We need a new kit for the school catalogue: a small wooden scissor lift that children of about ten build themselves and then work with water, by thumb. Teachers want it for lessons on levers and pressure. Plan on 20,000 kits a year. We're a laser-cutting shop for wooden teaching kits. We have no moulding, and nobody to glue or pre-assemble anything, so whatever we can't cut from sheet has to be a stock item. Everything in the bag should cost us about $1.50. It ships flat in a 350 x 250 mm bag and should weigh under 120 g dry.

The lift carries 100 g in the middle of a tray and raises it at least 95 mm. Folded, it's no taller than 90 mm. On the desk it takes up at most 225 x 85 mm, not counting any loose hose or the part in the child's hand. The tray needs at least 75 x 50 mm of room inside and a rim at least 8 mm high all round, so that marbles stay in. Count on 25 N from a child's thumb, moving at about 20 mm/s, and a full lift in 3 seconds or less. Some child will shove with 40 N, and that mustn't break it.

The tray should stay within 2 degrees of level, and it should stay where the child leaves it, loaded or empty. No glue and no screws. The water will leak or get air in it sooner or later, so a teacher must be able to refill it without breaking anything.

## Design

**What the thumb has to lift**

The hard case is the start. A folded scissor has flat links and poor leverage, and the thumb gives only 25 N. The load is 100 g plus about 40 g for the tray and the links' share, or 1.37 N. The other cases are a 40 N shove and the raised tray, where play in the joints shows as tilt.

**One stage or two**

One stage with 150 mm links would raise the tray 95 mm with a 48 mm stroke and about the same push. But the deck and rails would have to be about 165 long, and the base longer still. The deck and four rails alone would take some 90 cm² more wood, on a kit that needs about 380 cm². Three stages add four links, three rods and more play. At $1.50 a bag I take two stages, with links of 77 between end holes.

The links work from 12 to 56.5 degrees. Each stage rises from 16 to 64.2, so the tray travels 96.4 while the slider moves 32.8.

The thrust on the slider is twice the weight over the tangent of the link angle: 2 x 1.37 x 75.3 / 16 = 12.9 N. With 80% efficiency in the dry pivots that becomes 16.2 N. Two pistons at about 3 N of friction each bring the thumb to 22 N. Below about 10 degrees it would pass 25 N, so the fold stops at 12, where the crossing rods' collars land on the rails.

**Water from one syringe to another**

The cheapest stock hydraulic cylinder is a disposable syringe. I use two equal 10 ml ones with a 15 bore. A smaller hand syringe would ease the push but lengthen its stroke, and 22 N is already within reach. The stroke moves 5.8 ml, and about 3 ml stays in the drive syringe when the lift is folded. Pressure is 25 / 177 = 0.14 MPa, or 1.4 bar, and 2.3 bar at 40 N.

The drive syringe could lean up against the links, which helps at the start. Its barrel would then need a hinged cradle and a hose that moves. Lying on the base, it needs only a slot and an arch.

A valve would hold a heavy load at any height, but it adds a bought part. I leave it out for cost. Piston friction holds the tray, helped low down under load by a plywood clip on the hose.

**Holding a barrel that has no mounting holes**

The finger flange stands in a slot of the base, whose front edge takes the thrust. The flange reaches 11.6 below the axis. A barrel lying flat on the 2.5 sheet has its axis only 10.75 above the table, so the flange would foul the table by 0.85. The barrel therefore lies 2 degrees nose down on the base's front edge, which leaves the flange about 0.1 clear.

The thrust acts 9.2 below the axis, so the barrel pries upward at the arch, 12 from the front edge. That gives 9.2 / 12 = 0.77 of the thrust: 19 N at 25 N and 31 N at 40 N. The arch's two feet are gripped on all four sides, 76 mm² in all. At an assumed 3 MPa and a friction of 0.3 they hold 68 N with the full 0.25 of crush.

**A slider that doesn't tip**

Four fins, a floor and a back plate form the slider. The plunger's thumb disc sits in windows of the two inner fins. It leans with the syringe and rises 1.1 over the stroke, so the windows are tall. A 0.4 pad on each window's rear edge takes the push level with the sliding rod. Without it, the disc's lower edge would push below the rod and tip the slider.

**Rods, collars and play**

All eight hinges and slides use one stock rod, a 2 x 75 model axle in cold-drawn C45. If the circuit is overfilled, 40 N can reach the top stop. Half of it acts 18 from the rail: 20 x 18 / 0.785 = 458 MPa. Mild steel would bend, and a 3 mm wooden stick would see 136 MPa and snap. With the right fill, the hand piston bottoms as the tray reaches the top and takes the spare force.

Holes and slots are 2.2 wide, a running fit that a laser can hold. Thirty-four push-on polyethylene collars keep the layers 0.2 apart.

The slots stop the sliding rods 42.5 from the pivots. At 32.6 the tray would rise 107.5, but play would tilt it by up to 2.6 degrees. The tray's middle is 43 from the pivots, so with a load at the front the raised tray overhangs, pulling up at its pivots and pressing down at its slots. Each rail's slot lies 0.2 further from the tabbed edge than its hole, so the two edges that bear hold the rods level. The same rail serves below and above, four times.

**Twenty-six pieces from one sheet**

Everything we make is 2.5 plywood, laser-cut. The pieces fit a 300 x 200 card. A 4 mm sheet would take the kit to about 135 g.

Tabs are 0.25 longer than their mortises, so their ends crush and grip. Most mortises are 2.7 wide, so that a thick sheet doesn't split the web beside them. The rails carry the lift, so their mortises also narrow to 2.2 at two pairs of small nodes that keep them upright.

**The hose**

A 3 x 5 soft PVC tube, 250 long, stretches over both nozzles. It leaves along the barrel and lies loose on the desk. There is no wiring.

A plywood clip with a keyhole sits on the hose beside the hand syringe. To hold a load low down, the child slides the clip a little way out and pushes the hose into its slot. Pinched flat, the two 1 mm walls are 2 thick, and the 1.5 slot squeezes them by a quarter. At an assumed stiffness of 4 MPa they press together at about 1 MPa. The load at the fold brings 12.9 / 177 = 0.07 MPa, and a 40 N shove 0.23.

**Building and refilling**

1. Press the lower rails into the base.
2. Thread the clip on the tube. Fill and bleed both syringes and the tube, and join them: 3 ml in the drive syringe, 5.8 ml in the hand syringe.
3. Build the slider round the thumb disc, lay it and the syringe on the base, and press in the arch.
4. Cross the lower links on their rod, then thread the pivot and sliding rods. Add the upper stage in the same way.
5. Press the tray together on the bench and pin it on.

To refill, push the arch out from below. The barrel then lifts from its slot and slides off its piston.

**Check against the brief**

- Lift of 95: not shown. It is 96.4 by calculation, and to be measured. The margin is only 1.4, and one 0.2 ml tick too little water takes off 1.5, which leaves 94.9. The links must be longer, as worked out under the tilt below.
- Folded height of 90: met, 77.
- Desk space of 225 x 85: met, about 201 x 75 with the nozzle.
- Tray room and rim: met, 87 x 60.5 inside. The rim is 19 high and falls to 9 at the rounded corners.
- 100 g with a 25 N thumb: 22 N by calculation. Piston friction is assumed and the margin is 3 N, so to be tested.
- Full lift in 3 s: met, 32.8 / 20 = 1.6 s.
- 40 N shove: to be tested. The arch holds by friction alone and needs a pull test, also with tab and mortise each 0.1 off, when only 0.05 of the crush is left. If it slips, its feet must be wider. The rod has little in hand if the circuit is overfilled, so its supplier must confirm a yield strength above 458 MPa.
- Within 2 degrees of level: not shown. The calculation rests on an estimate and has nothing to spare, so the play must be worked out joint by joint and the tilt at full height is to be measured. With the rods 32.6 from the pivots I estimate 2.1 degrees with the load central and 2.6 with it at the front. The slots stop them at 42.5, where the same play gives about 2.6 x 32.6 / 42.5 = 1.99 degrees at worst, for a lift of 2 x (64.2 - 16) = 96.4. Less tilt at that height would need longer links, or tighter holes than a laser-cut running fit. Links of 80, stopped at 46.5, would give 2.6 x 32.6 / 46.5 = 1.8 degrees and a lift of 98, for about 23 N at the thumb. They aren't in the model yet.
- Stays where it is left: missed for the full load low down unless the clip is shut, as the load pushes back with up to 12.9 N. An assumed friction of 6 N holds the empty tray anywhere, against 3.7 N at most, but can be counted on to hold 100 g only above about 30 degrees, some 45 mm up, where the load pushes back with 2.75 / 0.577 = 4.8 N. Lower down, the thumb must stay on until the clip has pinched the hose. The clip's slot width is to be tested with 100 g just above the fold. The buyer must be asked whether a clip will do; if not, the hose needs a valve.
- Under 120 g: met, about 100 g dry.
- Flat bag: met, with a 300 x 200 card.
- No glue or screws: met. Spacing the collars does take a blind sleeve and a 0.2 feeler, which the class needs at hand.
- Built by children of about ten: to be tried with a class, above all the bleeding and the 34 collars.
- Refilling: met by the layout. How often the arch can be pressed back before its grip fades is to be tested.
- 20,000 a year: suits laser cutting, with no tooling to pay off.
- $1.50: not costed, so still open. The stock items, plywood and laser time must be priced for 20,000 kits before release. One sheet thickness, one rail used four times, one rod length, two equal syringes and no valve all serve it.

design.py (build123d, millimetres) builds the pieces and their assembly, and ends with product, the parts list, where each made piece names the folder of its shop programs. Its other words: bodies: what moves as one, the first standing still; joins: how the copies of a body hold; joints: a tree, each at 0 in the pose drawn; holds_by: the pair that keeps a setting, or hand, or load; flexible: thin and springy; stops: copies that meet at the end of a range; loops: pins that close a linkage; order: each copy with the way it comes from, and how far; show: about six seconds of the product at work; along: threaded on before the wire is fixed; tube: a soft hose that may be pinched shut; carries: the load of its use; yearly: how many are made in a year; spec: the ratings, loads, sizes and flows of such a product; drives: what moves each axis; tools: tool points with their payload.

FILE: design.py
"""Two-stage hydraulic scissor lift, a classroom kit of laser-cut plywood. The syringe end (-y) is the front."""
import math

from build123d import *


# Plywood and its joints
PLY = 2.5
TAB_GRIP = 0.25  # the cut edges crush by this much; 0.05 is left with tab and mortise each 0.1 off
MORTISE_W = PLY + 0.2  # takes a thick sheet without splitting its web
NODE_L, NODE_H, NODE_PITCH = 3, 0.25, 8  # crush nodes in the rails' mortises
TAB_LEAD = 0.4  # lead-in on the corners of tabs
SIDE_PLAY = 0.2  # between the layers on a rod

# Rods and collars
ROD_D, ROD_L, ROD_CHAMFER = 2, 75, 0.3  # 2 mm model axle
PIVOT_D = 2.2  # running fit of holes and slots on a rod
PIVOT_PLAY = PIVOT_D - ROD_D
COLLAR_D, COLLAR_L, COLLAR_EDGE = 5, 3, 0.3  # axle sleeve
COLLAR_MOUTH_D, COLLAR_MOUTH_ANGLE = 3.4, 110
COLLAR_BORE = 1.9  # pressed on the rod
GRIP_RING_D, GRIP_RING_L = 1.8, 1.4  # a bead in the bore that keeps its grip as the plastic creeps

# Base
BASE_L, BASE_W, CORNER_R = 145, 72, 4
FLANGE_SLOT_Y, FLANGE_SLOT_L, FLANGE_SLOT_W = -45, 15, 3  # y of its front edge, which takes the thrust

# Rails: the same piece stands on the base and hangs under the deck
RAIL_L, RAIL_H, RAIL_R = 96, 16, 8
RAIL_X = 31.5
RAIL_TAB, RAIL_TAB_PITCH = 15, 61
PIVOT_INSET, PIVOT_UP = 5, 10.5  # the rod, from the rail's rear end and from the edge that carries the tabs
SLOT_NEAR, SLOT_FAR = 42.6, 79  # end centres of the slot, from the pivot; any nearer, play tilts the raised tray past 2 degrees

# Links
LINK_PITCH, LINK_W = 77, 9.5
LINK_ANGLE = 53  # from level, as drawn

# Slider; its y sizes count from the sliding rod
SLIDER_W, SLIDER_H, SLIDER_L = 33, 18.5, 21
SLIDER_GAP = 0.2  # under its floor
FIN_L, FIN_REAR, FIN_R = 18, 5.5, 4
FIN_FOOT, FIN_EAR = 10, 9  # tabs into the floor and the back
INNER_FIN_X, OUTER_FIN_X = 6.25, 13.5
WINDOW_Y, WINDOW_W, WINDOW_H, WINDOW_Z = -3.75, 2.7, 16.5, 8.7
PAD_L, PAD_H = 4, 0.4  # on the window's rear edge, level with the rod
DISC_SLOT_L, DISC_SLOT_W = 7, 3  # in the floor, for the thumb disc's rim when the lift is folded

# Tray
DECK_L = 97
WALL_L, WALL_H, WALL_R = 92, 19, 10
EAR_Z, EAR_H, EAR_PLAY = 1.4, 6.7, 0.3  # the ears only locate the walls
SPRING_TAB, SLIT_W, SLIT_H = 15, 0.8, 6.5
RELIEF_L, RELIEF_H = 6, 1.1
END_TAB, END_TAB_PITCH = 10, 28

# Arch
ARCH_Y, ARCH_R, ARCH_H = -61.75, 15, 24
ARCH_PLAY = 0.4  # beside the barrel
ARCH_FOOT = 6  # tab under each leg

# Syringe, 10 ml; z runs toward the nozzle
BARREL_D, BORE_D, BARREL_L, BARREL_WALL, BARREL_CONE = 16.5, 15, 71, 0.9, 1.5
FLANGE_H, FLANGE_W, FLANGE_TIP, FLANGE_T, FLANGE_R = 23.2, 18.6, 12, 1.8, 1.5
FLANGE_CROWN, FLANGE_BLEND = 0.8, 0.8
NOZZLE_D, NOZZLE_L, NOZZLE_TAPER, NOZZLE_BORE = 4, 9, 0.06, 2  # Luer slip cone, ISO 80369-7
TICKS, TICKS_PER_ML, TICK_W, TICK_DEPTH = 51, 5, 0.4, 0.2
TICK_FROM, TICK_SHORT, TICK_LONG = -45, 35, 70  # degrees round the barrel
THUMB_D, THUMB_T = 16, 1.8
STEM_L, STEM_W, RIB_T = 80.5, 13.8, 1
NECK_W, NECK_L, NECK_TAPER = 9.4, 9, 8
WAIST_Z, WAIST_R, WAIST_DEPTH = 61, 3, 1
GUIDE_D, GUIDE_DISCS = 14.7, (74.5, STEM_L - RIB_T / 2)
STUD_D, STUD_L, BARB_D, BARB_L = 6, 2, 10, 2  # carries the piston
PISTON_L, PISTON_RIB, PISTON_WAIST, PISTON_SQUEEZE = 6.5, 1.6, 13.6, 0.15
SYRINGE_LEAN = 2  # the flange's wing reaches through the base to the table, so the barrel lies nose down

# Tube and hand syringe
TUBE_D, TUBE_BORE, TUBE_CUFF_D, TUBE_ON, TUBE_FLARE = 5, 3, 5.8, 7, 4
TUBE_GRIP = 0.4  # the cuffs are drawn this much tighter than the nozzles; the bore really stretches from 3 to over 4
HAND_X, HAND_Y = 150, -120  # where the hand syringe's flange lies on the table
TUBE_LEAD, TUBE_BOW, TUBE_SAG = 25, 75, -1  # the tube's free loop

# Hose clip; its lengths count from the middle of its hole
CLIP_L, CLIP_W, CLIP_HOLE_D = 16, 14, 4.8  # the hole grips the open tube lightly
CLIP_MOUTH_W, CLIP_LEAD, CLIP_SLOT_W = 4, 6, 1.5  # the slot squeezes the tube's two walls from 2 to 1.5
CLIP_OFF = 1.5  # from the end of the tube's cuff to the middle of the clip

# Ratings
PAYLOAD_KG = 0.1  # in the middle of the deck
LIFTED_KG = 0.04  # the tray, and links and rods by their share of its rise
PIVOT_EFFICIENCY = 0.8  # steel rods in plywood, friction 0.3, with the lift folded
PISTON_DRAG_N = 3  # each syringe
RATED_N, PEAK_N = 25, 40  # a child's thumb on the hand piston, which equals the drive piston
SPEED = 20  # mm/s

# Places that follow from the sizes
SPAN = LINK_PITCH * math.cos(math.radians(LINK_ANGLE))
RISE = LINK_PITCH * math.sin(math.radians(LINK_ANGLE))
RAIL_Y = (BASE_L - RAIL_L) / 2
PIVOT_Y = BASE_L / 2 - PIVOT_INSET
SLIDE_Y, CROSS_Y = PIVOT_Y - SPAN, PIVOT_Y - SPAN / 2
LOW_Z = PLY + PIVOT_UP
MID_Z, TOP_Z = LOW_Z + RISE, LOW_Z + 2 * RISE
DECK_Z = TOP_Z + PIVOT_UP + PLY  # its upper face
FLOOR_Z = 2 * PLY + SLIDER_GAP  # upper face of the slider's floor
FIN_Y = FIN_REAR - FIN_L / 2
END_WALL_Y = (WALL_L - PLY) / 2
OUTER_LINK_X = RAIL_X - PLY - SIDE_PLAY
INNER_LINK_X = OUTER_LINK_X - PLY - SIDE_PLAY
COLLAR_OFF = (PLY + COLLAR_L) / 2 + SIDE_PLAY  # from the middle of a sheet to the middle of its collar

LEAN_SIN, LEAN_COS, LEAN_TAN = (f(math.radians(SYRINGE_LEAN)) for f in (math.sin, math.cos, math.tan))
NOZZLE_ROOT = BARREL_L + BARREL_WALL + BARREL_CONE
NOZZLE_TIP = NOZZLE_ROOT + NOZZLE_L
PISTON_AREA = math.pi * BORE_D**2 / 4


def syringe_z(y):
    """Height of the drive syringe's axis: the barrel rests on the front edge of the base."""
    return PLY + BARREL_D / 2 / LEAN_COS + (y + BASE_L / 2) * LEAN_TAN


FLANGE_Y = FLANGE_SLOT_Y - (syringe_z(FLANGE_SLOT_Y) - PLY) * LEAN_TAN
THUMB_Y = SLIDE_Y + WINDOW_Y
ARCH_GAP = BARREL_D + ARCH_PLAY
ARCH_CROWN = syringe_z(ARCH_Y + PLY / 2) + BARREL_D / 2 / LEAN_COS - PLY  # bears on the barrel
ARCH_FOOT_PITCH = ARCH_R + ARCH_GAP / 2

# Travel: up until the sliding rod meets the slot's end, down until the crossing rods' collars lie on the rails (12 degrees)
SPAN_UP = SLOT_NEAR - PIVOT_PLAY / 2
RISE_DOWN = 2 * (RAIL_H - PIVOT_UP) + COLLAR_D
SPAN_DOWN = math.sqrt(LINK_PITCH**2 - RISE_DOWN**2)
SLIDE_RANGE = [SPAN - SPAN_DOWN, SPAN - SPAN_UP]
STROKE = [s / LEAN_COS for s in SLIDE_RANGE]
TURN_DOWN, TURN_UP = (math.degrees(math.acos(s / LINK_PITCH)) - LINK_ANGLE for s in (SPAN_DOWN, SPAN_UP))
HAND_FILL = STROKE[1]  # water in front of the hand piston: it bottoms as the tray reaches the top
PAYLOAD_N = 9.81 * PAYLOAD_KG
THRUST_FOLDED = 2 * 9.81 * (PAYLOAD_KG + LIFTED_KG) * SPAN_DOWN / RISE_DOWN / PIVOT_EFFICIENCY  # on the slider
PUSH_FOLDED = THRUST_FOLDED + 2 * PISTON_DRAG_N  # at the thumb


def tab(length):
    """A tab one sheet deep that hangs below the x axis, with a lead-in on both corners."""
    with BuildSketch() as outline:
        Rectangle(length, PLY, align=(Align.CENTER, Align.MAX))
        chamfer(outline.vertices().group_by(Axis.Y)[0], TAB_LEAD)
    return outline.sketch


def panel(length, height, radius):
    """A panel that stands on the x axis, with its upper corners rounded."""
    with BuildSketch() as outline:
        Rectangle(length, height, align=(Align.CENTER, Align.MIN))
        fillet(outline.vertices().group_by(Axis.Y)[-1], radius)
    return outline.sketch


def arc_radius(chord, height):
    return (chord**2 / 4 + height**2) / (2 * height)


def rail_mortise():
    """Lies along y. Its ends grip the tab's ends, and two pairs of nodes pinch its faces and keep the rail upright."""
    node_r = arc_radius(NODE_L, NODE_H)
    with BuildSketch() as opening:
        Rectangle(MORTISE_W, RAIL_TAB - TAB_GRIP)
        with GridLocations(MORTISE_W + 2 * (node_r - NODE_H), NODE_PITCH, 2, 2):
            Circle(node_r, mode=Mode.SUBTRACT)
    return opening.sketch


def make_base():
    with BuildPart() as base:
        with BuildSketch():
            RectangleRounded(BASE_W, BASE_L, CORNER_R)
            with Locations((0, RAIL_Y)), GridLocations(2 * RAIL_X, RAIL_TAB_PITCH, 2, 2):
                add(rail_mortise(), mode=Mode.SUBTRACT)
            # The barrel pries at the arch with up to 0.77 of its thrust: 19 N at the rated push, 31 N at the peak. These
            # mortises grip each foot on all four sides: 76 mm2 in all, and hold about 68 N
            with Locations((0, ARCH_Y)), GridLocations(ARCH_FOOT_PITCH, 0, 2, 1):
                Rectangle(ARCH_FOOT - TAB_GRIP, PLY - TAB_GRIP, mode=Mode.SUBTRACT)
            with Locations((0, FLANGE_SLOT_Y + FLANGE_SLOT_W / 2)):
                Rectangle(FLANGE_SLOT_L, FLANGE_SLOT_W, mode=Mode.SUBTRACT)
        extrude(amount=PLY / 2, both=True)
    return base.part


def make_rail():
    pivot = RAIL_L / 2 - PIVOT_INSET
    with BuildPart() as rail:
        with BuildSketch():
            add(panel(RAIL_L, RAIL_H, RAIL_R))
            with GridLocations(RAIL_TAB_PITCH, 0, 2, 1):
                add(tab(RAIL_TAB))
            # With a load at the front the raised tray overhangs: it pulls on the pivots and presses on the slots. Hole and slot are staggered by
            # their play, so that the two edges which then bear hold the rods level
            with Locations((pivot, PIVOT_UP - PIVOT_PLAY / 2)):
                Circle(PIVOT_D / 2, mode=Mode.SUBTRACT)
            with Locations((pivot - (SLOT_NEAR + SLOT_FAR) / 2, PIVOT_UP + PIVOT_PLAY / 2)):
                SlotCenterToCenter(SLOT_FAR - SLOT_NEAR, PIVOT_D, mode=Mode.SUBTRACT)
        extrude(amount=PLY / 2, both=True)
    return rail.part


def make_arch():
    with BuildPart() as arch:
        with BuildSketch():
            with Locations((0, ARCH_H - ARCH_R)):
                Circle(ARCH_R)
            Rectangle(2 * ARCH_R, ARCH_H - ARCH_R, align=(Align.CENTER, Align.MIN))
            Rectangle(2 * ARCH_R, ARCH_R, align=(Align.CENTER, Align.MAX), mode=Mode.SUBTRACT)
            SlotOverall(2 * ARCH_CROWN, ARCH_GAP, rotation=90, mode=Mode.SUBTRACT)
            with GridLocations(ARCH_FOOT_PITCH, 0, 2, 1):
                add(tab(ARCH_FOOT))
        extrude(amount=PLY / 2, both=True)
    return arch.part


def make_link():
    with BuildPart() as link:
        with BuildSketch():
            SlotCenterToCenter(LINK_PITCH, LINK_W)
            with GridLocations(LINK_PITCH / 2, 0, 3, 1):
                Circle(PIVOT_D / 2, mode=Mode.SUBTRACT)
        extrude(amount=PLY / 2, both=True)
    return link.part


def make_slider_floor():
    with BuildPart() as floor:
        with BuildSketch():
            with Locations((0, FIN_REAR + PLY - SLIDER_L / 2)):
                Rectangle(SLIDER_W, SLIDER_L)
            with Locations([(side * x, FIN_Y) for x in (INNER_FIN_X, OUTER_FIN_X) for side in (-1, 1)]):
                Rectangle(MORTISE_W, FIN_FOOT - TAB_GRIP, mode=Mode.SUBTRACT)
            with Locations((0, WINDOW_Y)):
                Rectangle(DISC_SLOT_L, DISC_SLOT_W, mode=Mode.SUBTRACT)
        extrude(amount=PLY / 2, both=True)
    return floor.part


def make_slider_back():
    with BuildPart() as back:
        with BuildSketch():
            Rectangle(SLIDER_W, SLIDER_H)
            with Locations([(side * x, 0) for x in (INNER_FIN_X, OUTER_FIN_X) for side in (-1, 1)]):
                Rectangle(MORTISE_W, FIN_EAR - TAB_GRIP, mode=Mode.SUBTRACT)
        extrude(amount=PLY / 2, both=True)
    return back.part


def fin_outline():
    """What all four fins share: a foot for the floor, an ear for the back and the hole for the sliding rod."""
    with BuildSketch() as outline:
        add(panel(FIN_L, SLIDER_H, FIN_R))
        add(tab(FIN_FOOT))
        with Locations((FIN_L / 2, SLIDER_H / 2)):
            add(tab(FIN_EAR), rotation=90)
        with Locations((-FIN_Y, LOW_Z - FLOOR_Z)):
            Circle(PIVOT_D / 2, mode=Mode.SUBTRACT)
    return outline.sketch


def make_outer_fin():
    with BuildPart() as fin:
        extrude(fin_outline(), amount=PLY / 2, both=True)
    return fin.part


def make_inner_fin():
    pad_r = arc_radius(PAD_L, PAD_H)
    with BuildSketch() as window:
        with Locations((0, WINDOW_Z)):
            Rectangle(WINDOW_W, WINDOW_H)
        with Locations((WINDOW_W / 2 - PAD_H + pad_r, LOW_Z - FLOOR_Z)):
            Circle(pad_r, mode=Mode.SUBTRACT)
    with BuildPart() as fin:
        with BuildSketch():
            add(fin_outline())
            # The leaning thumb disc pushes on the window's pad, in line with the rod, so the slider doesn't tip.
            # It pulls on the front edge, and is free to rise.
            with Locations((WINDOW_Y - FIN_Y, 0)):
                add(window.sketch, mode=Mode.SUBTRACT)
        extrude(amount=PLY / 2, both=True)
    return fin.part


def make_deck():
    with BuildPart() as deck:
        with BuildSketch():
            RectangleRounded(BASE_W, DECK_L, CORNER_R)
            with GridLocations(2 * RAIL_X, RAIL_TAB_PITCH, 2, 2):
                add(rail_mortise(), mode=Mode.SUBTRACT)
            with GridLocations(2 * RAIL_X, 0, 2, 1):
                Rectangle(MORTISE_W, SPRING_TAB - TAB_GRIP, mode=Mode.SUBTRACT)
            with GridLocations(END_TAB_PITCH, 2 * END_WALL_Y, 2, 2):
                Rectangle(END_TAB - TAB_GRIP, MORTISE_W, mode=Mode.SUBTRACT)
        extrude(amount=PLY / 2, both=True)
    return deck.part


def make_side_wall():
    relief_r = arc_radius(RELIEF_L, RELIEF_H)
    with BuildPart() as wall:
        with BuildSketch():
            add(panel(WALL_L, WALL_H, WALL_R))
            # Notches for the end walls' ears
            with Locations((0, EAR_Z + EAR_H / 2)), GridLocations(2 * END_WALL_Y, 0, 2, 1):
                Rectangle(PLY, EAR_H + EAR_PLAY, mode=Mode.SUBTRACT)
            # Reliefs over the rails' tabs
            with Locations((0, RELIEF_H - relief_r)), GridLocations(RAIL_TAB_PITCH, 0, 2, 1):
                Circle(relief_r, mode=Mode.SUBTRACT)
            # The slit lets the tab spring in its mortise.
            add(tab(SPRING_TAB))
            Rectangle(SLIT_W, 2 * SLIT_H, mode=Mode.SUBTRACT)
        extrude(amount=PLY / 2, both=True)
    return wall.part


def make_end_wall():
    width = 2 * RAIL_X - PLY
    with BuildPart() as wall:
        with BuildSketch():
            add(panel(width, WALL_H, WALL_R))
            with GridLocations(END_TAB_PITCH, 0, 2, 1):
                add(tab(END_TAB))
            for side in (-1, 1):
                with Locations((side * width / 2, EAR_Z + EAR_H / 2)):
                    add(tab(EAR_H), rotation=side * 90)
        extrude(amount=PLY / 2, both=True)
    return wall.part


def make_clip():
    """Drawn open, with the tube in its hole. Pushed along into the slot, the tube is pinched shut."""
    mouth, slot = CLIP_MOUTH_W / 2, CLIP_SLOT_W / 2
    with BuildPart() as clip:
        with BuildSketch():
            with Locations((CLIP_L / 2, 0)):
                SlotCenterToCenter(CLIP_L, CLIP_W)
            Circle(CLIP_HOLE_D / 2, mode=Mode.SUBTRACT)
            Polygon((0, -mouth), (CLIP_LEAD, -slot), (CLIP_L, -slot), (CLIP_L, slot), (CLIP_LEAD, slot), (0, mouth),
                    align=None, mode=Mode.SUBTRACT)
        extrude(amount=PLY / 2, both=True)
    return clip.part


def make_rod():
    """Bought."""
    with BuildPart() as rod:
        Cylinder(ROD_D / 2, ROD_L)
        chamfer(rod.edges().filter_by(GeomType.CIRCLE), ROD_CHAMFER)
    return rod.part


def make_collar():
    """Bought. Both mouths are countersunk, so it goes on either way round."""
    with BuildPart() as collar:
        Cylinder(COLLAR_D / 2, COLLAR_L)
        fillet(collar.edges().filter_by(GeomType.CIRCLE), COLLAR_EDGE)
        with Locations(*collar.faces().filter_by(Plane.XY)):
            CounterSinkHole(COLLAR_BORE / 2, COLLAR_MOUTH_D / 2, counter_sink_angle=COLLAR_MOUTH_ANGLE)
        # Grip ring
        with BuildSketch(Plane.XZ):
            with BuildLine():
                bead = ThreePointArc((COLLAR_BORE / 2, -GRIP_RING_L / 2), (GRIP_RING_D / 2, 0), (COLLAR_BORE / 2, GRIP_RING_L / 2))
                Line(bead @ 1, bead @ 0)
            make_face()
        revolve(axis=Axis.Z)
    return collar.part


def make_barrel():
    """Bought. z = 0 is the face of the flange that bears in the base's slot."""
    root_r = (NOZZLE_D + NOZZLE_TAPER * NOZZLE_L) / 2
    tick_pitch = 1000 / PISTON_AREA / TICKS_PER_ML
    with BuildPart() as barrel:
        with BuildSketch(Plane.XZ) as section:
            Polygon((BORE_D / 2, 0), (BARREL_D / 2, 0), (BARREL_D / 2, BARREL_L + BARREL_WALL), (root_r, NOZZLE_ROOT),
                    (NOZZLE_D / 2, NOZZLE_TIP), (NOZZLE_BORE / 2, NOZZLE_TIP), (NOZZLE_BORE / 2, BARREL_L + BARREL_CONE),
                    (BORE_D / 2, BARREL_L), align=None)
            fillet(section.vertices().group_by(Axis.X)[-1].sort_by(Axis.Y)[-1], BARREL_WALL)
        revolve(axis=Axis.Z)
        # Finger flange
        with BuildSketch() as flange:
            x, y = FLANGE_TIP / 2, FLANGE_H / 2 - FLANGE_CROWN
            with BuildLine():
                for side in (-1, 1):
                    ThreePointArc((-x, side * y), (0, side * FLANGE_H / 2), (x, side * y))
                    ThreePointArc((side * x, -y), (side * FLANGE_W / 2, 0), (side * x, y))
            make_face()
            fillet(flange.vertices(), FLANGE_R)
            Circle(BORE_D / 2, mode=Mode.SUBTRACT)
        extrude(amount=-FLANGE_T)
        root = barrel.edges().filter_by(GeomType.CIRCLE).filter_by_position(Axis.Z, 0, 0)
        fillet(root.filter_by(lambda edge: math.isclose(edge.radius, BARREL_D / 2)), FLANGE_BLEND)
        # Scale of 0.2 ml steps, with a long tick at each millilitre
        for every, arc in ((1, TICK_SHORT), (TICKS_PER_ML, TICK_LONG)):
            with BuildSketch(Plane.XZ.rotated((0, 0, TICK_FROM))):
                with Locations([(BARREL_D / 2, BARREL_L - TICK_W - k * tick_pitch) for k in range(0, TICKS, every)]):
                    Rectangle(2 * TICK_DEPTH, TICK_W)
            revolve(axis=Axis.Z, revolution_arc=arc, mode=Mode.SUBTRACT)
    return barrel.part


def make_plunger():
    """Bought. z = 0 is the middle of the thumb disc."""
    rib = [(NECK_W / 2, 0), (NECK_W / 2, NECK_L), (STEM_W / 2, NECK_L + NECK_TAPER), (STEM_W / 2, STEM_L)]
    with BuildPart() as plunger:
        Cylinder(THUMB_D / 2, THUMB_T)
        for plane in (Plane.XZ, Plane.YZ):
            with BuildSketch(plane) as ribs:
                Polygon(*rib, *[(-r, z) for r, z in reversed(rib)], align=None)
                fillet(ribs.vertices().filter_by_position(Axis.Y, NECK_L, NECK_L + NECK_TAPER), NECK_TAPER)
                with Locations((0, WAIST_Z)), GridLocations(STEM_W + 2 * (WAIST_R - WAIST_DEPTH), 0, 2, 1):
                    Circle(WAIST_R, mode=Mode.SUBTRACT)
            extrude(amount=RIB_T / 2, both=True)
        with Locations([(0, 0, z) for z in GUIDE_DISCS]):
            Cylinder(GUIDE_D / 2, RIB_T)
        with Locations((0, 0, STEM_L + STUD_L / 2)):
            Cylinder(STUD_D / 2, STUD_L)
        with Locations((0, 0, STEM_L + STUD_L + BARB_L / 2)):
            Cylinder(BARB_D / 2, BARB_L)
    return plunger.part


def make_piston():
    """Bought. z = 0 lies on the plunger's head; both ribs are drawn into the bore that squeezes them."""
    rib_r, waist_r = BORE_D / 2 + PISTON_SQUEEZE, PISTON_WAIST / 2
    with BuildPart() as piston:
        with BuildSketch(Plane.XZ):
            with BuildLine():
                Polyline((waist_r, PISTON_L), (0, PISTON_L + BARREL_CONE), (0, STUD_L + BARB_L), (BARB_D / 2, STUD_L + BARB_L),
                         (BARB_D / 2, STUD_L), (STUD_D / 2, STUD_L), (STUD_D / 2, 0), (waist_r, 0))
                Line((waist_r, PISTON_RIB), (waist_r, PISTON_L - PISTON_RIB))
                for z in (0, PISTON_L - PISTON_RIB):
                    ThreePointArc((waist_r, z), (rib_r, z + PISTON_RIB / 2), (waist_r, z + PISTON_RIB))
            make_face()
        revolve(axis=Axis.Z)
    return piston.part


DRIVE_BARREL = Location((0, FLANGE_Y, syringe_z(FLANGE_Y)), (90 + SYRINGE_LEAN, 0, 0))
DRIVE_PLUNGER = Location((0, THUMB_Y, syringe_z(THUMB_Y)), (90 + SYRINGE_LEAN, 0, 0))
HAND_BARREL = Location((HAND_X, HAND_Y, FLANGE_W / 2), (90, 0, 90))  # lies on the long edge of its flange
HAND_PLUNGER = HAND_BARREL * Pos(0, 0, BARREL_L - HAND_FILL - PISTON_L - STEM_L)


def along(place, z):
    """The point at z on a syringe's axis."""
    return (place * Pos(0, 0, z)).position


def make_tube():
    """Bought. Drawn where it lies, with both ends stretched over the nozzles."""
    tip_r = (NOZZLE_D - TUBE_GRIP) / 2
    mouth, free = NOZZLE_TIP - TUBE_ON, NOZZLE_TIP + TUBE_FLARE
    drive, hand = ([along(barrel, free + z) for z in (0, TUBE_LEAD, TUBE_BOW)] for barrel in (DRIVE_BARREL, HAND_BARREL))
    with BuildPart() as tube:
        with BuildLine() as loop:
            Bezier(*drive[:2], (drive[2].X, drive[2].Y, TUBE_SAG), (hand[2].X, hand[2].Y, TUBE_SAG), *hand[1::-1])
        with BuildSketch(Plane(DRIVE_BARREL).offset(free)):
            Circle(TUBE_D / 2)
            Circle(TUBE_BORE / 2, mode=Mode.SUBTRACT)
        sweep(path=loop.line)
        for barrel in (DRIVE_BARREL, HAND_BARREL):
            with BuildSketch(Plane(barrel * Plane.XZ.location)):
                Polygon((tip_r + NOZZLE_TAPER * TUBE_ON / 2, mouth), (TUBE_CUFF_D / 2, mouth), (TUBE_CUFF_D / 2, NOZZLE_TIP),
                        (TUBE_D / 2, free), (TUBE_BORE / 2, free), (tip_r, NOZZLE_TIP), align=None)
            revolve(axis=Axis(barrel.position, barrel.z_axis.direction))
    return tube.part


def lengthwise(x, y, z, turn=0):
    """A sheet on edge along the base, turned in its own plane."""
    return Pos(x, y, z) * Plane.YZ.location * Rot(0, 0, turn)


def crosswise(y, z):
    """A sheet on edge across the base."""
    return Location((0, y, z), (90, 0, 0))


def on_rod(rod, x=0):
    return Location((x, *RODS[rod]), (0, 90, 0))


SIDES = (-1, 1)
RODS = {  # y, z
    "lower pivot": (PIVOT_Y, LOW_Z),
    "lower slide": (SLIDE_Y, LOW_Z),
    "lower crossing": (CROSS_Y, LOW_Z + RISE / 2),
    "rear middle": (PIVOT_Y, MID_Z),
    "front middle": (SLIDE_Y, MID_Z),
    "upper crossing": (CROSS_Y, MID_Z + RISE / 2),
    "upper pivot": (PIVOT_Y, TOP_Z),
    "upper slide": (SLIDE_Y, TOP_Z),
}
IN_INNER, IN_OUTER = INNER_LINK_X - COLLAR_OFF, OUTER_LINK_X - COLLAR_OFF
ON_LINK, ON_RAIL, ON_FIN = OUTER_LINK_X + COLLAR_OFF, RAIL_X + COLLAR_OFF, OUTER_FIN_X + COLLAR_OFF
COLLAR_X = {  # each rod's pairs of collars, from the middle outward; every one lies next to a sheet
    "lower pivot": (IN_OUTER, ON_RAIL),
    "lower slide": (ON_FIN, IN_INNER, ON_RAIL),
    "lower crossing": (IN_INNER, ON_LINK),
    "rear middle": (IN_INNER, ON_LINK),
    "front middle": (IN_INNER, ON_LINK),
    "upper crossing": (IN_INNER, ON_LINK),
    "upper pivot": (IN_INNER, ON_RAIL),
    "upper slide": (IN_OUTER, ON_RAIL),
}
COLLARS = [(rod, side * x) for rod in RODS for x in COLLAR_X[rod] for side in SIDES]
LINKS = {  # layer, the rod at the middle, slope toward the rear
    "lower inner links": (INNER_LINK_X, "lower crossing", LINK_ANGLE),
    "lower outer links": (OUTER_LINK_X, "lower crossing", -LINK_ANGLE),
    "upper inner links": (INNER_LINK_X, "upper crossing", LINK_ANGLE),
    "upper outer links": (OUTER_LINK_X, "upper crossing", -LINK_ANGLE),
}

if __name__ == "__main__":
    base, rail, arch, link, rod, collar = make_base(), make_rail(), make_arch(), make_link(), make_rod(), make_collar()
    slider_floor, slider_back, inner_fin, outer_fin = make_slider_floor(), make_slider_back(), make_inner_fin(), make_outer_fin()
    deck, side_wall, end_wall, clip = make_deck(), make_side_wall(), make_end_wall(), make_clip()
    barrel, plunger, piston, tube = make_barrel(), make_plunger(), make_piston(), make_tube()
    assembly = Compound(children=[
        Location((0, 0, PLY / 2)) * base,  # Base-1
        lengthwise(-RAIL_X, RAIL_Y, PLY) * rail,  # Rail-1
        lengthwise(RAIL_X, RAIL_Y, PLY) * rail,  # Rail-2
        lengthwise(-RAIL_X, RAIL_Y, DECK_Z - PLY) * Rot(180, 0, 0) * rail,  # Rail-3
        lengthwise(RAIL_X, RAIL_Y, DECK_Z - PLY) * Rot(180, 0, 0) * rail,  # Rail-4
        crosswise(ARCH_Y, PLY) * arch,  # Arch-1
        *[lengthwise(side * x, *RODS[middle], slope) * link for x, middle, slope in LINKS.values() for side in SIDES],  # Link
        *[on_rod(name) * rod for name in RODS],  # Rod
        *[on_rod(name, x) * collar for name, x in COLLARS],  # Collar
        Location((0, SLIDE_Y, FLOOR_Z - PLY / 2)) * slider_floor,  # Slider floor-1
        crosswise(SLIDE_Y + FIN_REAR + PLY / 2, FLOOR_Z + SLIDER_H / 2) * slider_back,  # Slider back-1
        *[lengthwise(side * INNER_FIN_X, SLIDE_Y + FIN_Y, FLOOR_Z) * inner_fin for side in SIDES],  # Inner fin
        *[lengthwise(side * OUTER_FIN_X, SLIDE_Y + FIN_Y, FLOOR_Z) * outer_fin for side in SIDES],  # Outer fin
        Location((0, RAIL_Y, DECK_Z - PLY / 2)) * deck,  # Deck-1
        *[lengthwise(side * RAIL_X, RAIL_Y, DECK_Z) * side_wall for side in SIDES],  # Side wall
        *[crosswise(RAIL_Y + side * END_WALL_Y, DECK_Z) * end_wall for side in SIDES],  # End wall
        DRIVE_BARREL * barrel,  # Barrel-1
        DRIVE_PLUNGER * plunger,  # Plunger-1
        DRIVE_PLUNGER * Pos(0, 0, STEM_L) * piston,  # Piston-1
        HAND_BARREL * barrel,  # Barrel-2
        HAND_PLUNGER * plunger,  # Plunger-2
        HAND_PLUNGER * Pos(0, 0, STEM_L) * piston,  # Piston-2
        Location((0, 0, 0)) * tube,  # Tube-1
        HAND_BARREL * Pos(0, 0, NOZZLE_TIP + TUBE_FLARE + CLIP_OFF) * clip,  # Clip-1
    ])

ROD_COPY = {name: f"Rod-{k}" for k, name in enumerate(RODS, 1)}
COLLAR_COPY = {place: f"Collar-{k}" for k, place in enumerate(COLLARS, 1)}
FINS = ["Inner fin-1", "Inner fin-2", "Outer fin-1", "Outer fin-2"]
SIDE_WALLS, END_WALLS = ["Side wall-1", "Side wall-2"], ["End wall-1", "End wall-2"]
LEFT, RIGHT, FRONT, REAR, BELOW, ABOVE = [-1, 0, 0], [1, 0, 0], [0, -1, 0], [0, 1, 0], [0, 0, -1], [0, 0, 1]
PUSH = [0, LEAN_COS, LEAN_SIN]
SYRINGE = "syringe 10 ml, Luer slip, three-part, used as a hydraulic cylinder"


def with_collars(*rods):
    return [ROD_COPY[rod] for rod in rods] + [copy for (rod, _), copy in COLLAR_COPY.items() if rod in rods]


def pin(rod):
    return {"at": [0, *RODS[rod]], "axis": RIGHT}


def put(copies, way, travel):
    return {"put": copies, "from": way, "travel": travel}


def press_collars(rod, x):
    """Presses a pair of collars on the rod, from its two ends."""
    return [put([COLLAR_COPY[rod, side * x]], [side, 0, 0], ROD_L / 2 + COLLAR_L - x) for side in SIDES]


def stage(rod, inner, outer):
    """Crosses two pairs of links on their rod, and closes the joint."""
    return [
        {"put": [ROD_COPY[rod]]},
        *press_collars(rod, IN_INNER),
        *[put([link], [side, 0, 0], 20) for pair in (inner, outer) for side, link in zip(SIDES, pair)],
        *press_collars(rod, ON_LINK),
    ]


def thread_rod(rod, way):
    """Pushes a rod through its sheets and through the inner collars, which are offered to its tip, and closes the joint."""
    *inner, outer = COLLAR_X[rod]
    return [
        put([COLLAR_COPY[rod, side * x] for x in inner for side in SIDES], way, 15),
        put([ROD_COPY[rod]], LEFT, ROD_L),
        *press_collars(rod, outer),
    ]


def plywood(folder):
    return {"folder": folder, "material": "plywood", "finish": "#f5edc8 plywood"}  # bare basswood faces


product = {
    "name": "Wooden hydraulic scissor lift kit",
    "yearly": 20000,
    "pieces": {
        "Base": plywood("base"),
        "Rail": plywood("rail"),
        "Arch": plywood("arch"),
        "Link": plywood("link"),
        "Slider floor": plywood("slider_floor"),
        "Slider back": plywood("slider_back"),
        "Inner fin": plywood("inner_fin"),
        "Outer fin": plywood("outer_fin"),
        "Deck": plywood("deck"),
        "Side wall": plywood("side_wall"),
        "End wall": plywood("end_wall"),
        "Clip": plywood("clip"),
        "Rod": {"bought": "model axle 2 x 75, cold-drawn steel, nickel plated", "material": "steel C45", "finish": "nickel", "grams": 1.85},
        "Collar": {"bought": "axle sleeve 5 x 3, push fit on a 2 mm model axle", "material": "LDPE", "finish": "#f7941d plastic", "grams": 0.045},
        "Barrel": {"bought": SYRINGE, "material": "PP", "finish": "clear", "grams": 3.2},
        "Plunger": {"bought": SYRINGE, "material": "PP", "finish": "#f0efe9 plastic", "grams": 2.8},
        "Piston": {"bought": SYRINGE, "material": "rubber", "finish": "black rubber", "grams": 1},
        "Tube": {"bought": "soft PVC tube 3 x 5 x 250", "material": "soft PVC", "finish": "clear", "flexible": True, "tube": TUBE_D, "grams": 3.8},
    },
    # The hand syringe lies loose on its tube and is picked up in use; here it stays with the base
    # Every rod turns freely in all its holes; here each goes with one of the bodies that it joins
    "bodies": {
        "base": ["Base-1", "Rail-1", "Rail-2", "Arch-1", "Barrel-1", "Tube-1", "Clip-1", "Barrel-2"],
        "hand plunger": ["Plunger-2", "Piston-2"],
        "drive plunger": ["Plunger-1", "Piston-1"],
        "slider": ["Slider floor-1", "Slider back-1", *FINS, *with_collars("lower slide")],
        "lower inner links": ["Link-1", "Link-2", *with_collars("lower crossing")],
        "lower outer links": ["Link-3", "Link-4", *with_collars("lower pivot", "front middle")],
        "upper inner links": ["Link-5", "Link-6", *with_collars("upper crossing", "upper pivot")],
        "upper outer links": ["Link-7", "Link-8", *with_collars("rear middle", "upper slide")],
        "tray": ["Deck-1", "Rail-3", "Rail-4", *SIDE_WALLS, *END_WALLS],
    },
    "joins": [
        *[[copy, "Base-1", "press"] for copy in ("Rail-1", "Rail-2", "Arch-1")],
        *[[fin, plate, "press"] for fin in FINS for plate in ("Slider floor-1", "Slider back-1")],
        *[[copy, "Deck-1", "press"] for copy in ("Rail-3", "Rail-4", *SIDE_WALLS, *END_WALLS)],
        *[[copy, ROD_COPY[rod], "press"] for (rod, _), copy in COLLAR_COPY.items()],
        ["Tube-1", "Barrel-1", "press"],
        ["Tube-1", "Barrel-2", "press"],
        ["Clip-1", "Tube-1", "press"],
    ],
    "joints": [
        {"name": "lift", "type": "slide", "on": "base", "moves": "drive plunger", "at": list(DRIVE_BARREL.position), "axis": PUSH, "range": STROKE},
        {"name": "hand", "type": "slide", "on": "base", "moves": "hand plunger", "at": list(HAND_BARREL.position), "axis": FRONT, "range": STROKE,
         "holds_by": ["Piston-2", "Barrel-2"]},
        {"name": "lower slide", "type": "slide", "on": "base", "moves": "slider", "at": [0, SLIDE_Y, LOW_Z], "axis": REAR, "range": SLIDE_RANGE},
        {"name": "lower pivot", "type": "hinge", "on": "base", "moves": "lower outer links", **pin("lower pivot"), "range": [-TURN_UP, -TURN_DOWN]},
        {"name": "lower crossing", "type": "hinge", "on": "lower outer links", "moves": "lower inner links", **pin("lower crossing"), "range": [2 * TURN_DOWN, 2 * TURN_UP]},
        {"name": "front middle", "type": "hinge", "on": "lower outer links", "moves": "upper inner links", **pin("front middle"), "range": [2 * TURN_DOWN, 2 * TURN_UP]},
        {"name": "upper crossing", "type": "hinge", "on": "upper inner links", "moves": "upper outer links", **pin("upper crossing"), "range": [-2 * TURN_UP, -2 * TURN_DOWN]},
        {"name": "upper pivot", "type": "hinge", "on": "upper inner links", "moves": "tray", **pin("upper pivot"), "range": [-TURN_UP, -TURN_DOWN]},
    ],
    "loops": [
        {"between": ["slider", "drive plunger"], "type": "slot", "at": list(DRIVE_PLUNGER.position), "axis": RIGHT, "along": ABOVE},
        {"between": ["slider", "lower inner links"], **pin("lower slide")},
        {"between": ["lower inner links", "upper outer links"], **pin("rear middle")},
        {"between": ["tray", "upper outer links"], "type": "slot", **pin("upper slide"), "along": REAR},
    ],
    # The upper stage meets the upper rails at the same two ends of the stroke.
    "stops": [
        {"joint": "lift", "at": STROKE[0], "between": [COLLAR_COPY["lower crossing", -ON_LINK], "Rail-1"]},
        {"joint": "lift", "at": STROKE[1], "between": [ROD_COPY["lower slide"], "Rail-1"]},
        {"joint": "hand", "at": STROKE[1], "between": ["Piston-2", "Barrel-2"]},
    ],
    # No electrics. Water runs from Barrel-2 through Tube-1 into Barrel-1, with no valve: 5.8 ml a stroke, 1.4 bar at the
    # rated push. With the payload the thumb needs about 22 N at the bottom, 12 N at 30 degrees and 8 N at the top, where
    # the hand piston bottoms and takes whatever more the thumb gives.
    # There is no brake: the pistons' friction holds the empty tray anywhere and the payload above about 30 degrees;
    # lower down the thumb holds it until the clip has pinched the tube, or the tray sinks to its stop.
    "drives": [{"joint": "lift", "by": ["Barrel-1", "Plunger-1"], "rated": RATED_N, "peak": PEAK_N, "speed": SPEED}],
    "tools": [{"on": "Deck-1", "at": [0, RAIL_Y, DECK_Z], "payload_kg": PAYLOAD_KG}],
    # Every tab is pressed home on the bench, before its plate meets a link. Every collar has a stop: the crossing rods'
    # inner ones go on with a blind sleeve that bottoms on the rod's end, and all others are slid up against a feeler
    # of SIDE_PLAY on the sheet next to them.
    "order": [
        {"put": ["Base-1"]},
        put(["Rail-1", "Rail-2"], ABOVE, 10),
        {"group": "drive", "steps": [
            # The circuit is filled, bled nozzle up and closed before it meets any wood but the clip: 3 ml in the drive syringe,
            # which the stroke never empties, and 5.8 ml in the hand syringe. The water is no piece here
            {"put": ["Barrel-1", "Plunger-1", "Piston-1"]},
            put(["Tube-1"], [-c for c in PUSH], 15),
            # The clip is threaded on the tube's free end, before the hand syringe's nozzle stretches it
            put(["Clip-1"], REAR, 15),
            put(["Barrel-2", "Plunger-2", "Piston-2"], REAR, 15),
            put(["Inner fin-1"], LEFT, 10),
            put(["Inner fin-2"], RIGHT, 10),
            put(["Slider back-1"], REAR, 10),
            put(["Outer fin-1", "Outer fin-2"], FRONT, 25),
            put(["Slider floor-1"], BELOW, 10),
        ]},
        put(["@drive"], ABOVE, 25),
        # For refilling, the arch is pushed out from below; the barrel then lifts out of its slot and slides off its piston.
        put(["Arch-1"], ABOVE, 30),
        {"group": "lower stage", "steps": stage("lower crossing", ["Link-1", "Link-2"], ["Link-3", "Link-4"])},
        put(["@lower stage"], ABOVE, 20),
        *thread_rod("lower pivot", REAR),
        *thread_rod("lower slide", FRONT),
        {"group": "upper stage", "steps": stage("upper crossing", ["Link-5", "Link-6"], ["Link-7", "Link-8"])},
        put(["@upper stage"], ABOVE, 20),
        *thread_rod("rear middle", REAR),
        *thread_rod("front middle", FRONT),
        {"group": "tray", "steps": [
            {"put": END_WALLS[:1]},
            put(SIDE_WALLS[:1], LEFT, 10),
            put(END_WALLS[1:], RIGHT, 10),
            put(SIDE_WALLS[1:], RIGHT, 10),
            put(["Deck-1"], BELOW, 10),
            put(["Rail-3", "Rail-4"], BELOW, 10),
        ]},
        put(["@tray"], ABOVE, 20),
        *thread_rod("upper pivot", REAR),
        *thread_rod("upper slide", FRONT),
    ],
    "show": [
        {"move": {"lift": STROKE[0], "hand": STROKE[0]}, "seconds": 2.4},
        {"move": {"lift": STROKE[1], "hand": STROKE[1]}, "seconds": 2.8},
        {"move": {"lift": 0, "hand": 0}, "seconds": 0.8},
    ],
    "carries": [{"on": ["Deck-1"], "newtons": PAYLOAD_N}],
    "spec": {
        "grams": 100,
        "size": [None, None, 168],
        "flows": [{"of": "water", "bar": PEAK_N / PISTON_AREA * 10, "in": list(along(HAND_BARREL, BARREL_L)),
                   "out": list(along(DRIVE_BARREL, BARREL_L)), "bore": NOZZLE_BORE}],
        # All that the thumb must give at the worst place: payload, the lift's own weight, pivots and both pistons.
        "work": [{"drive": "lift", "by": "fluid", "out": "lower slide", "travel": SPAN_DOWN - SPAN_UP, "newtons": PUSH_FOLDED, "rated": RATED_N}],
    },
}
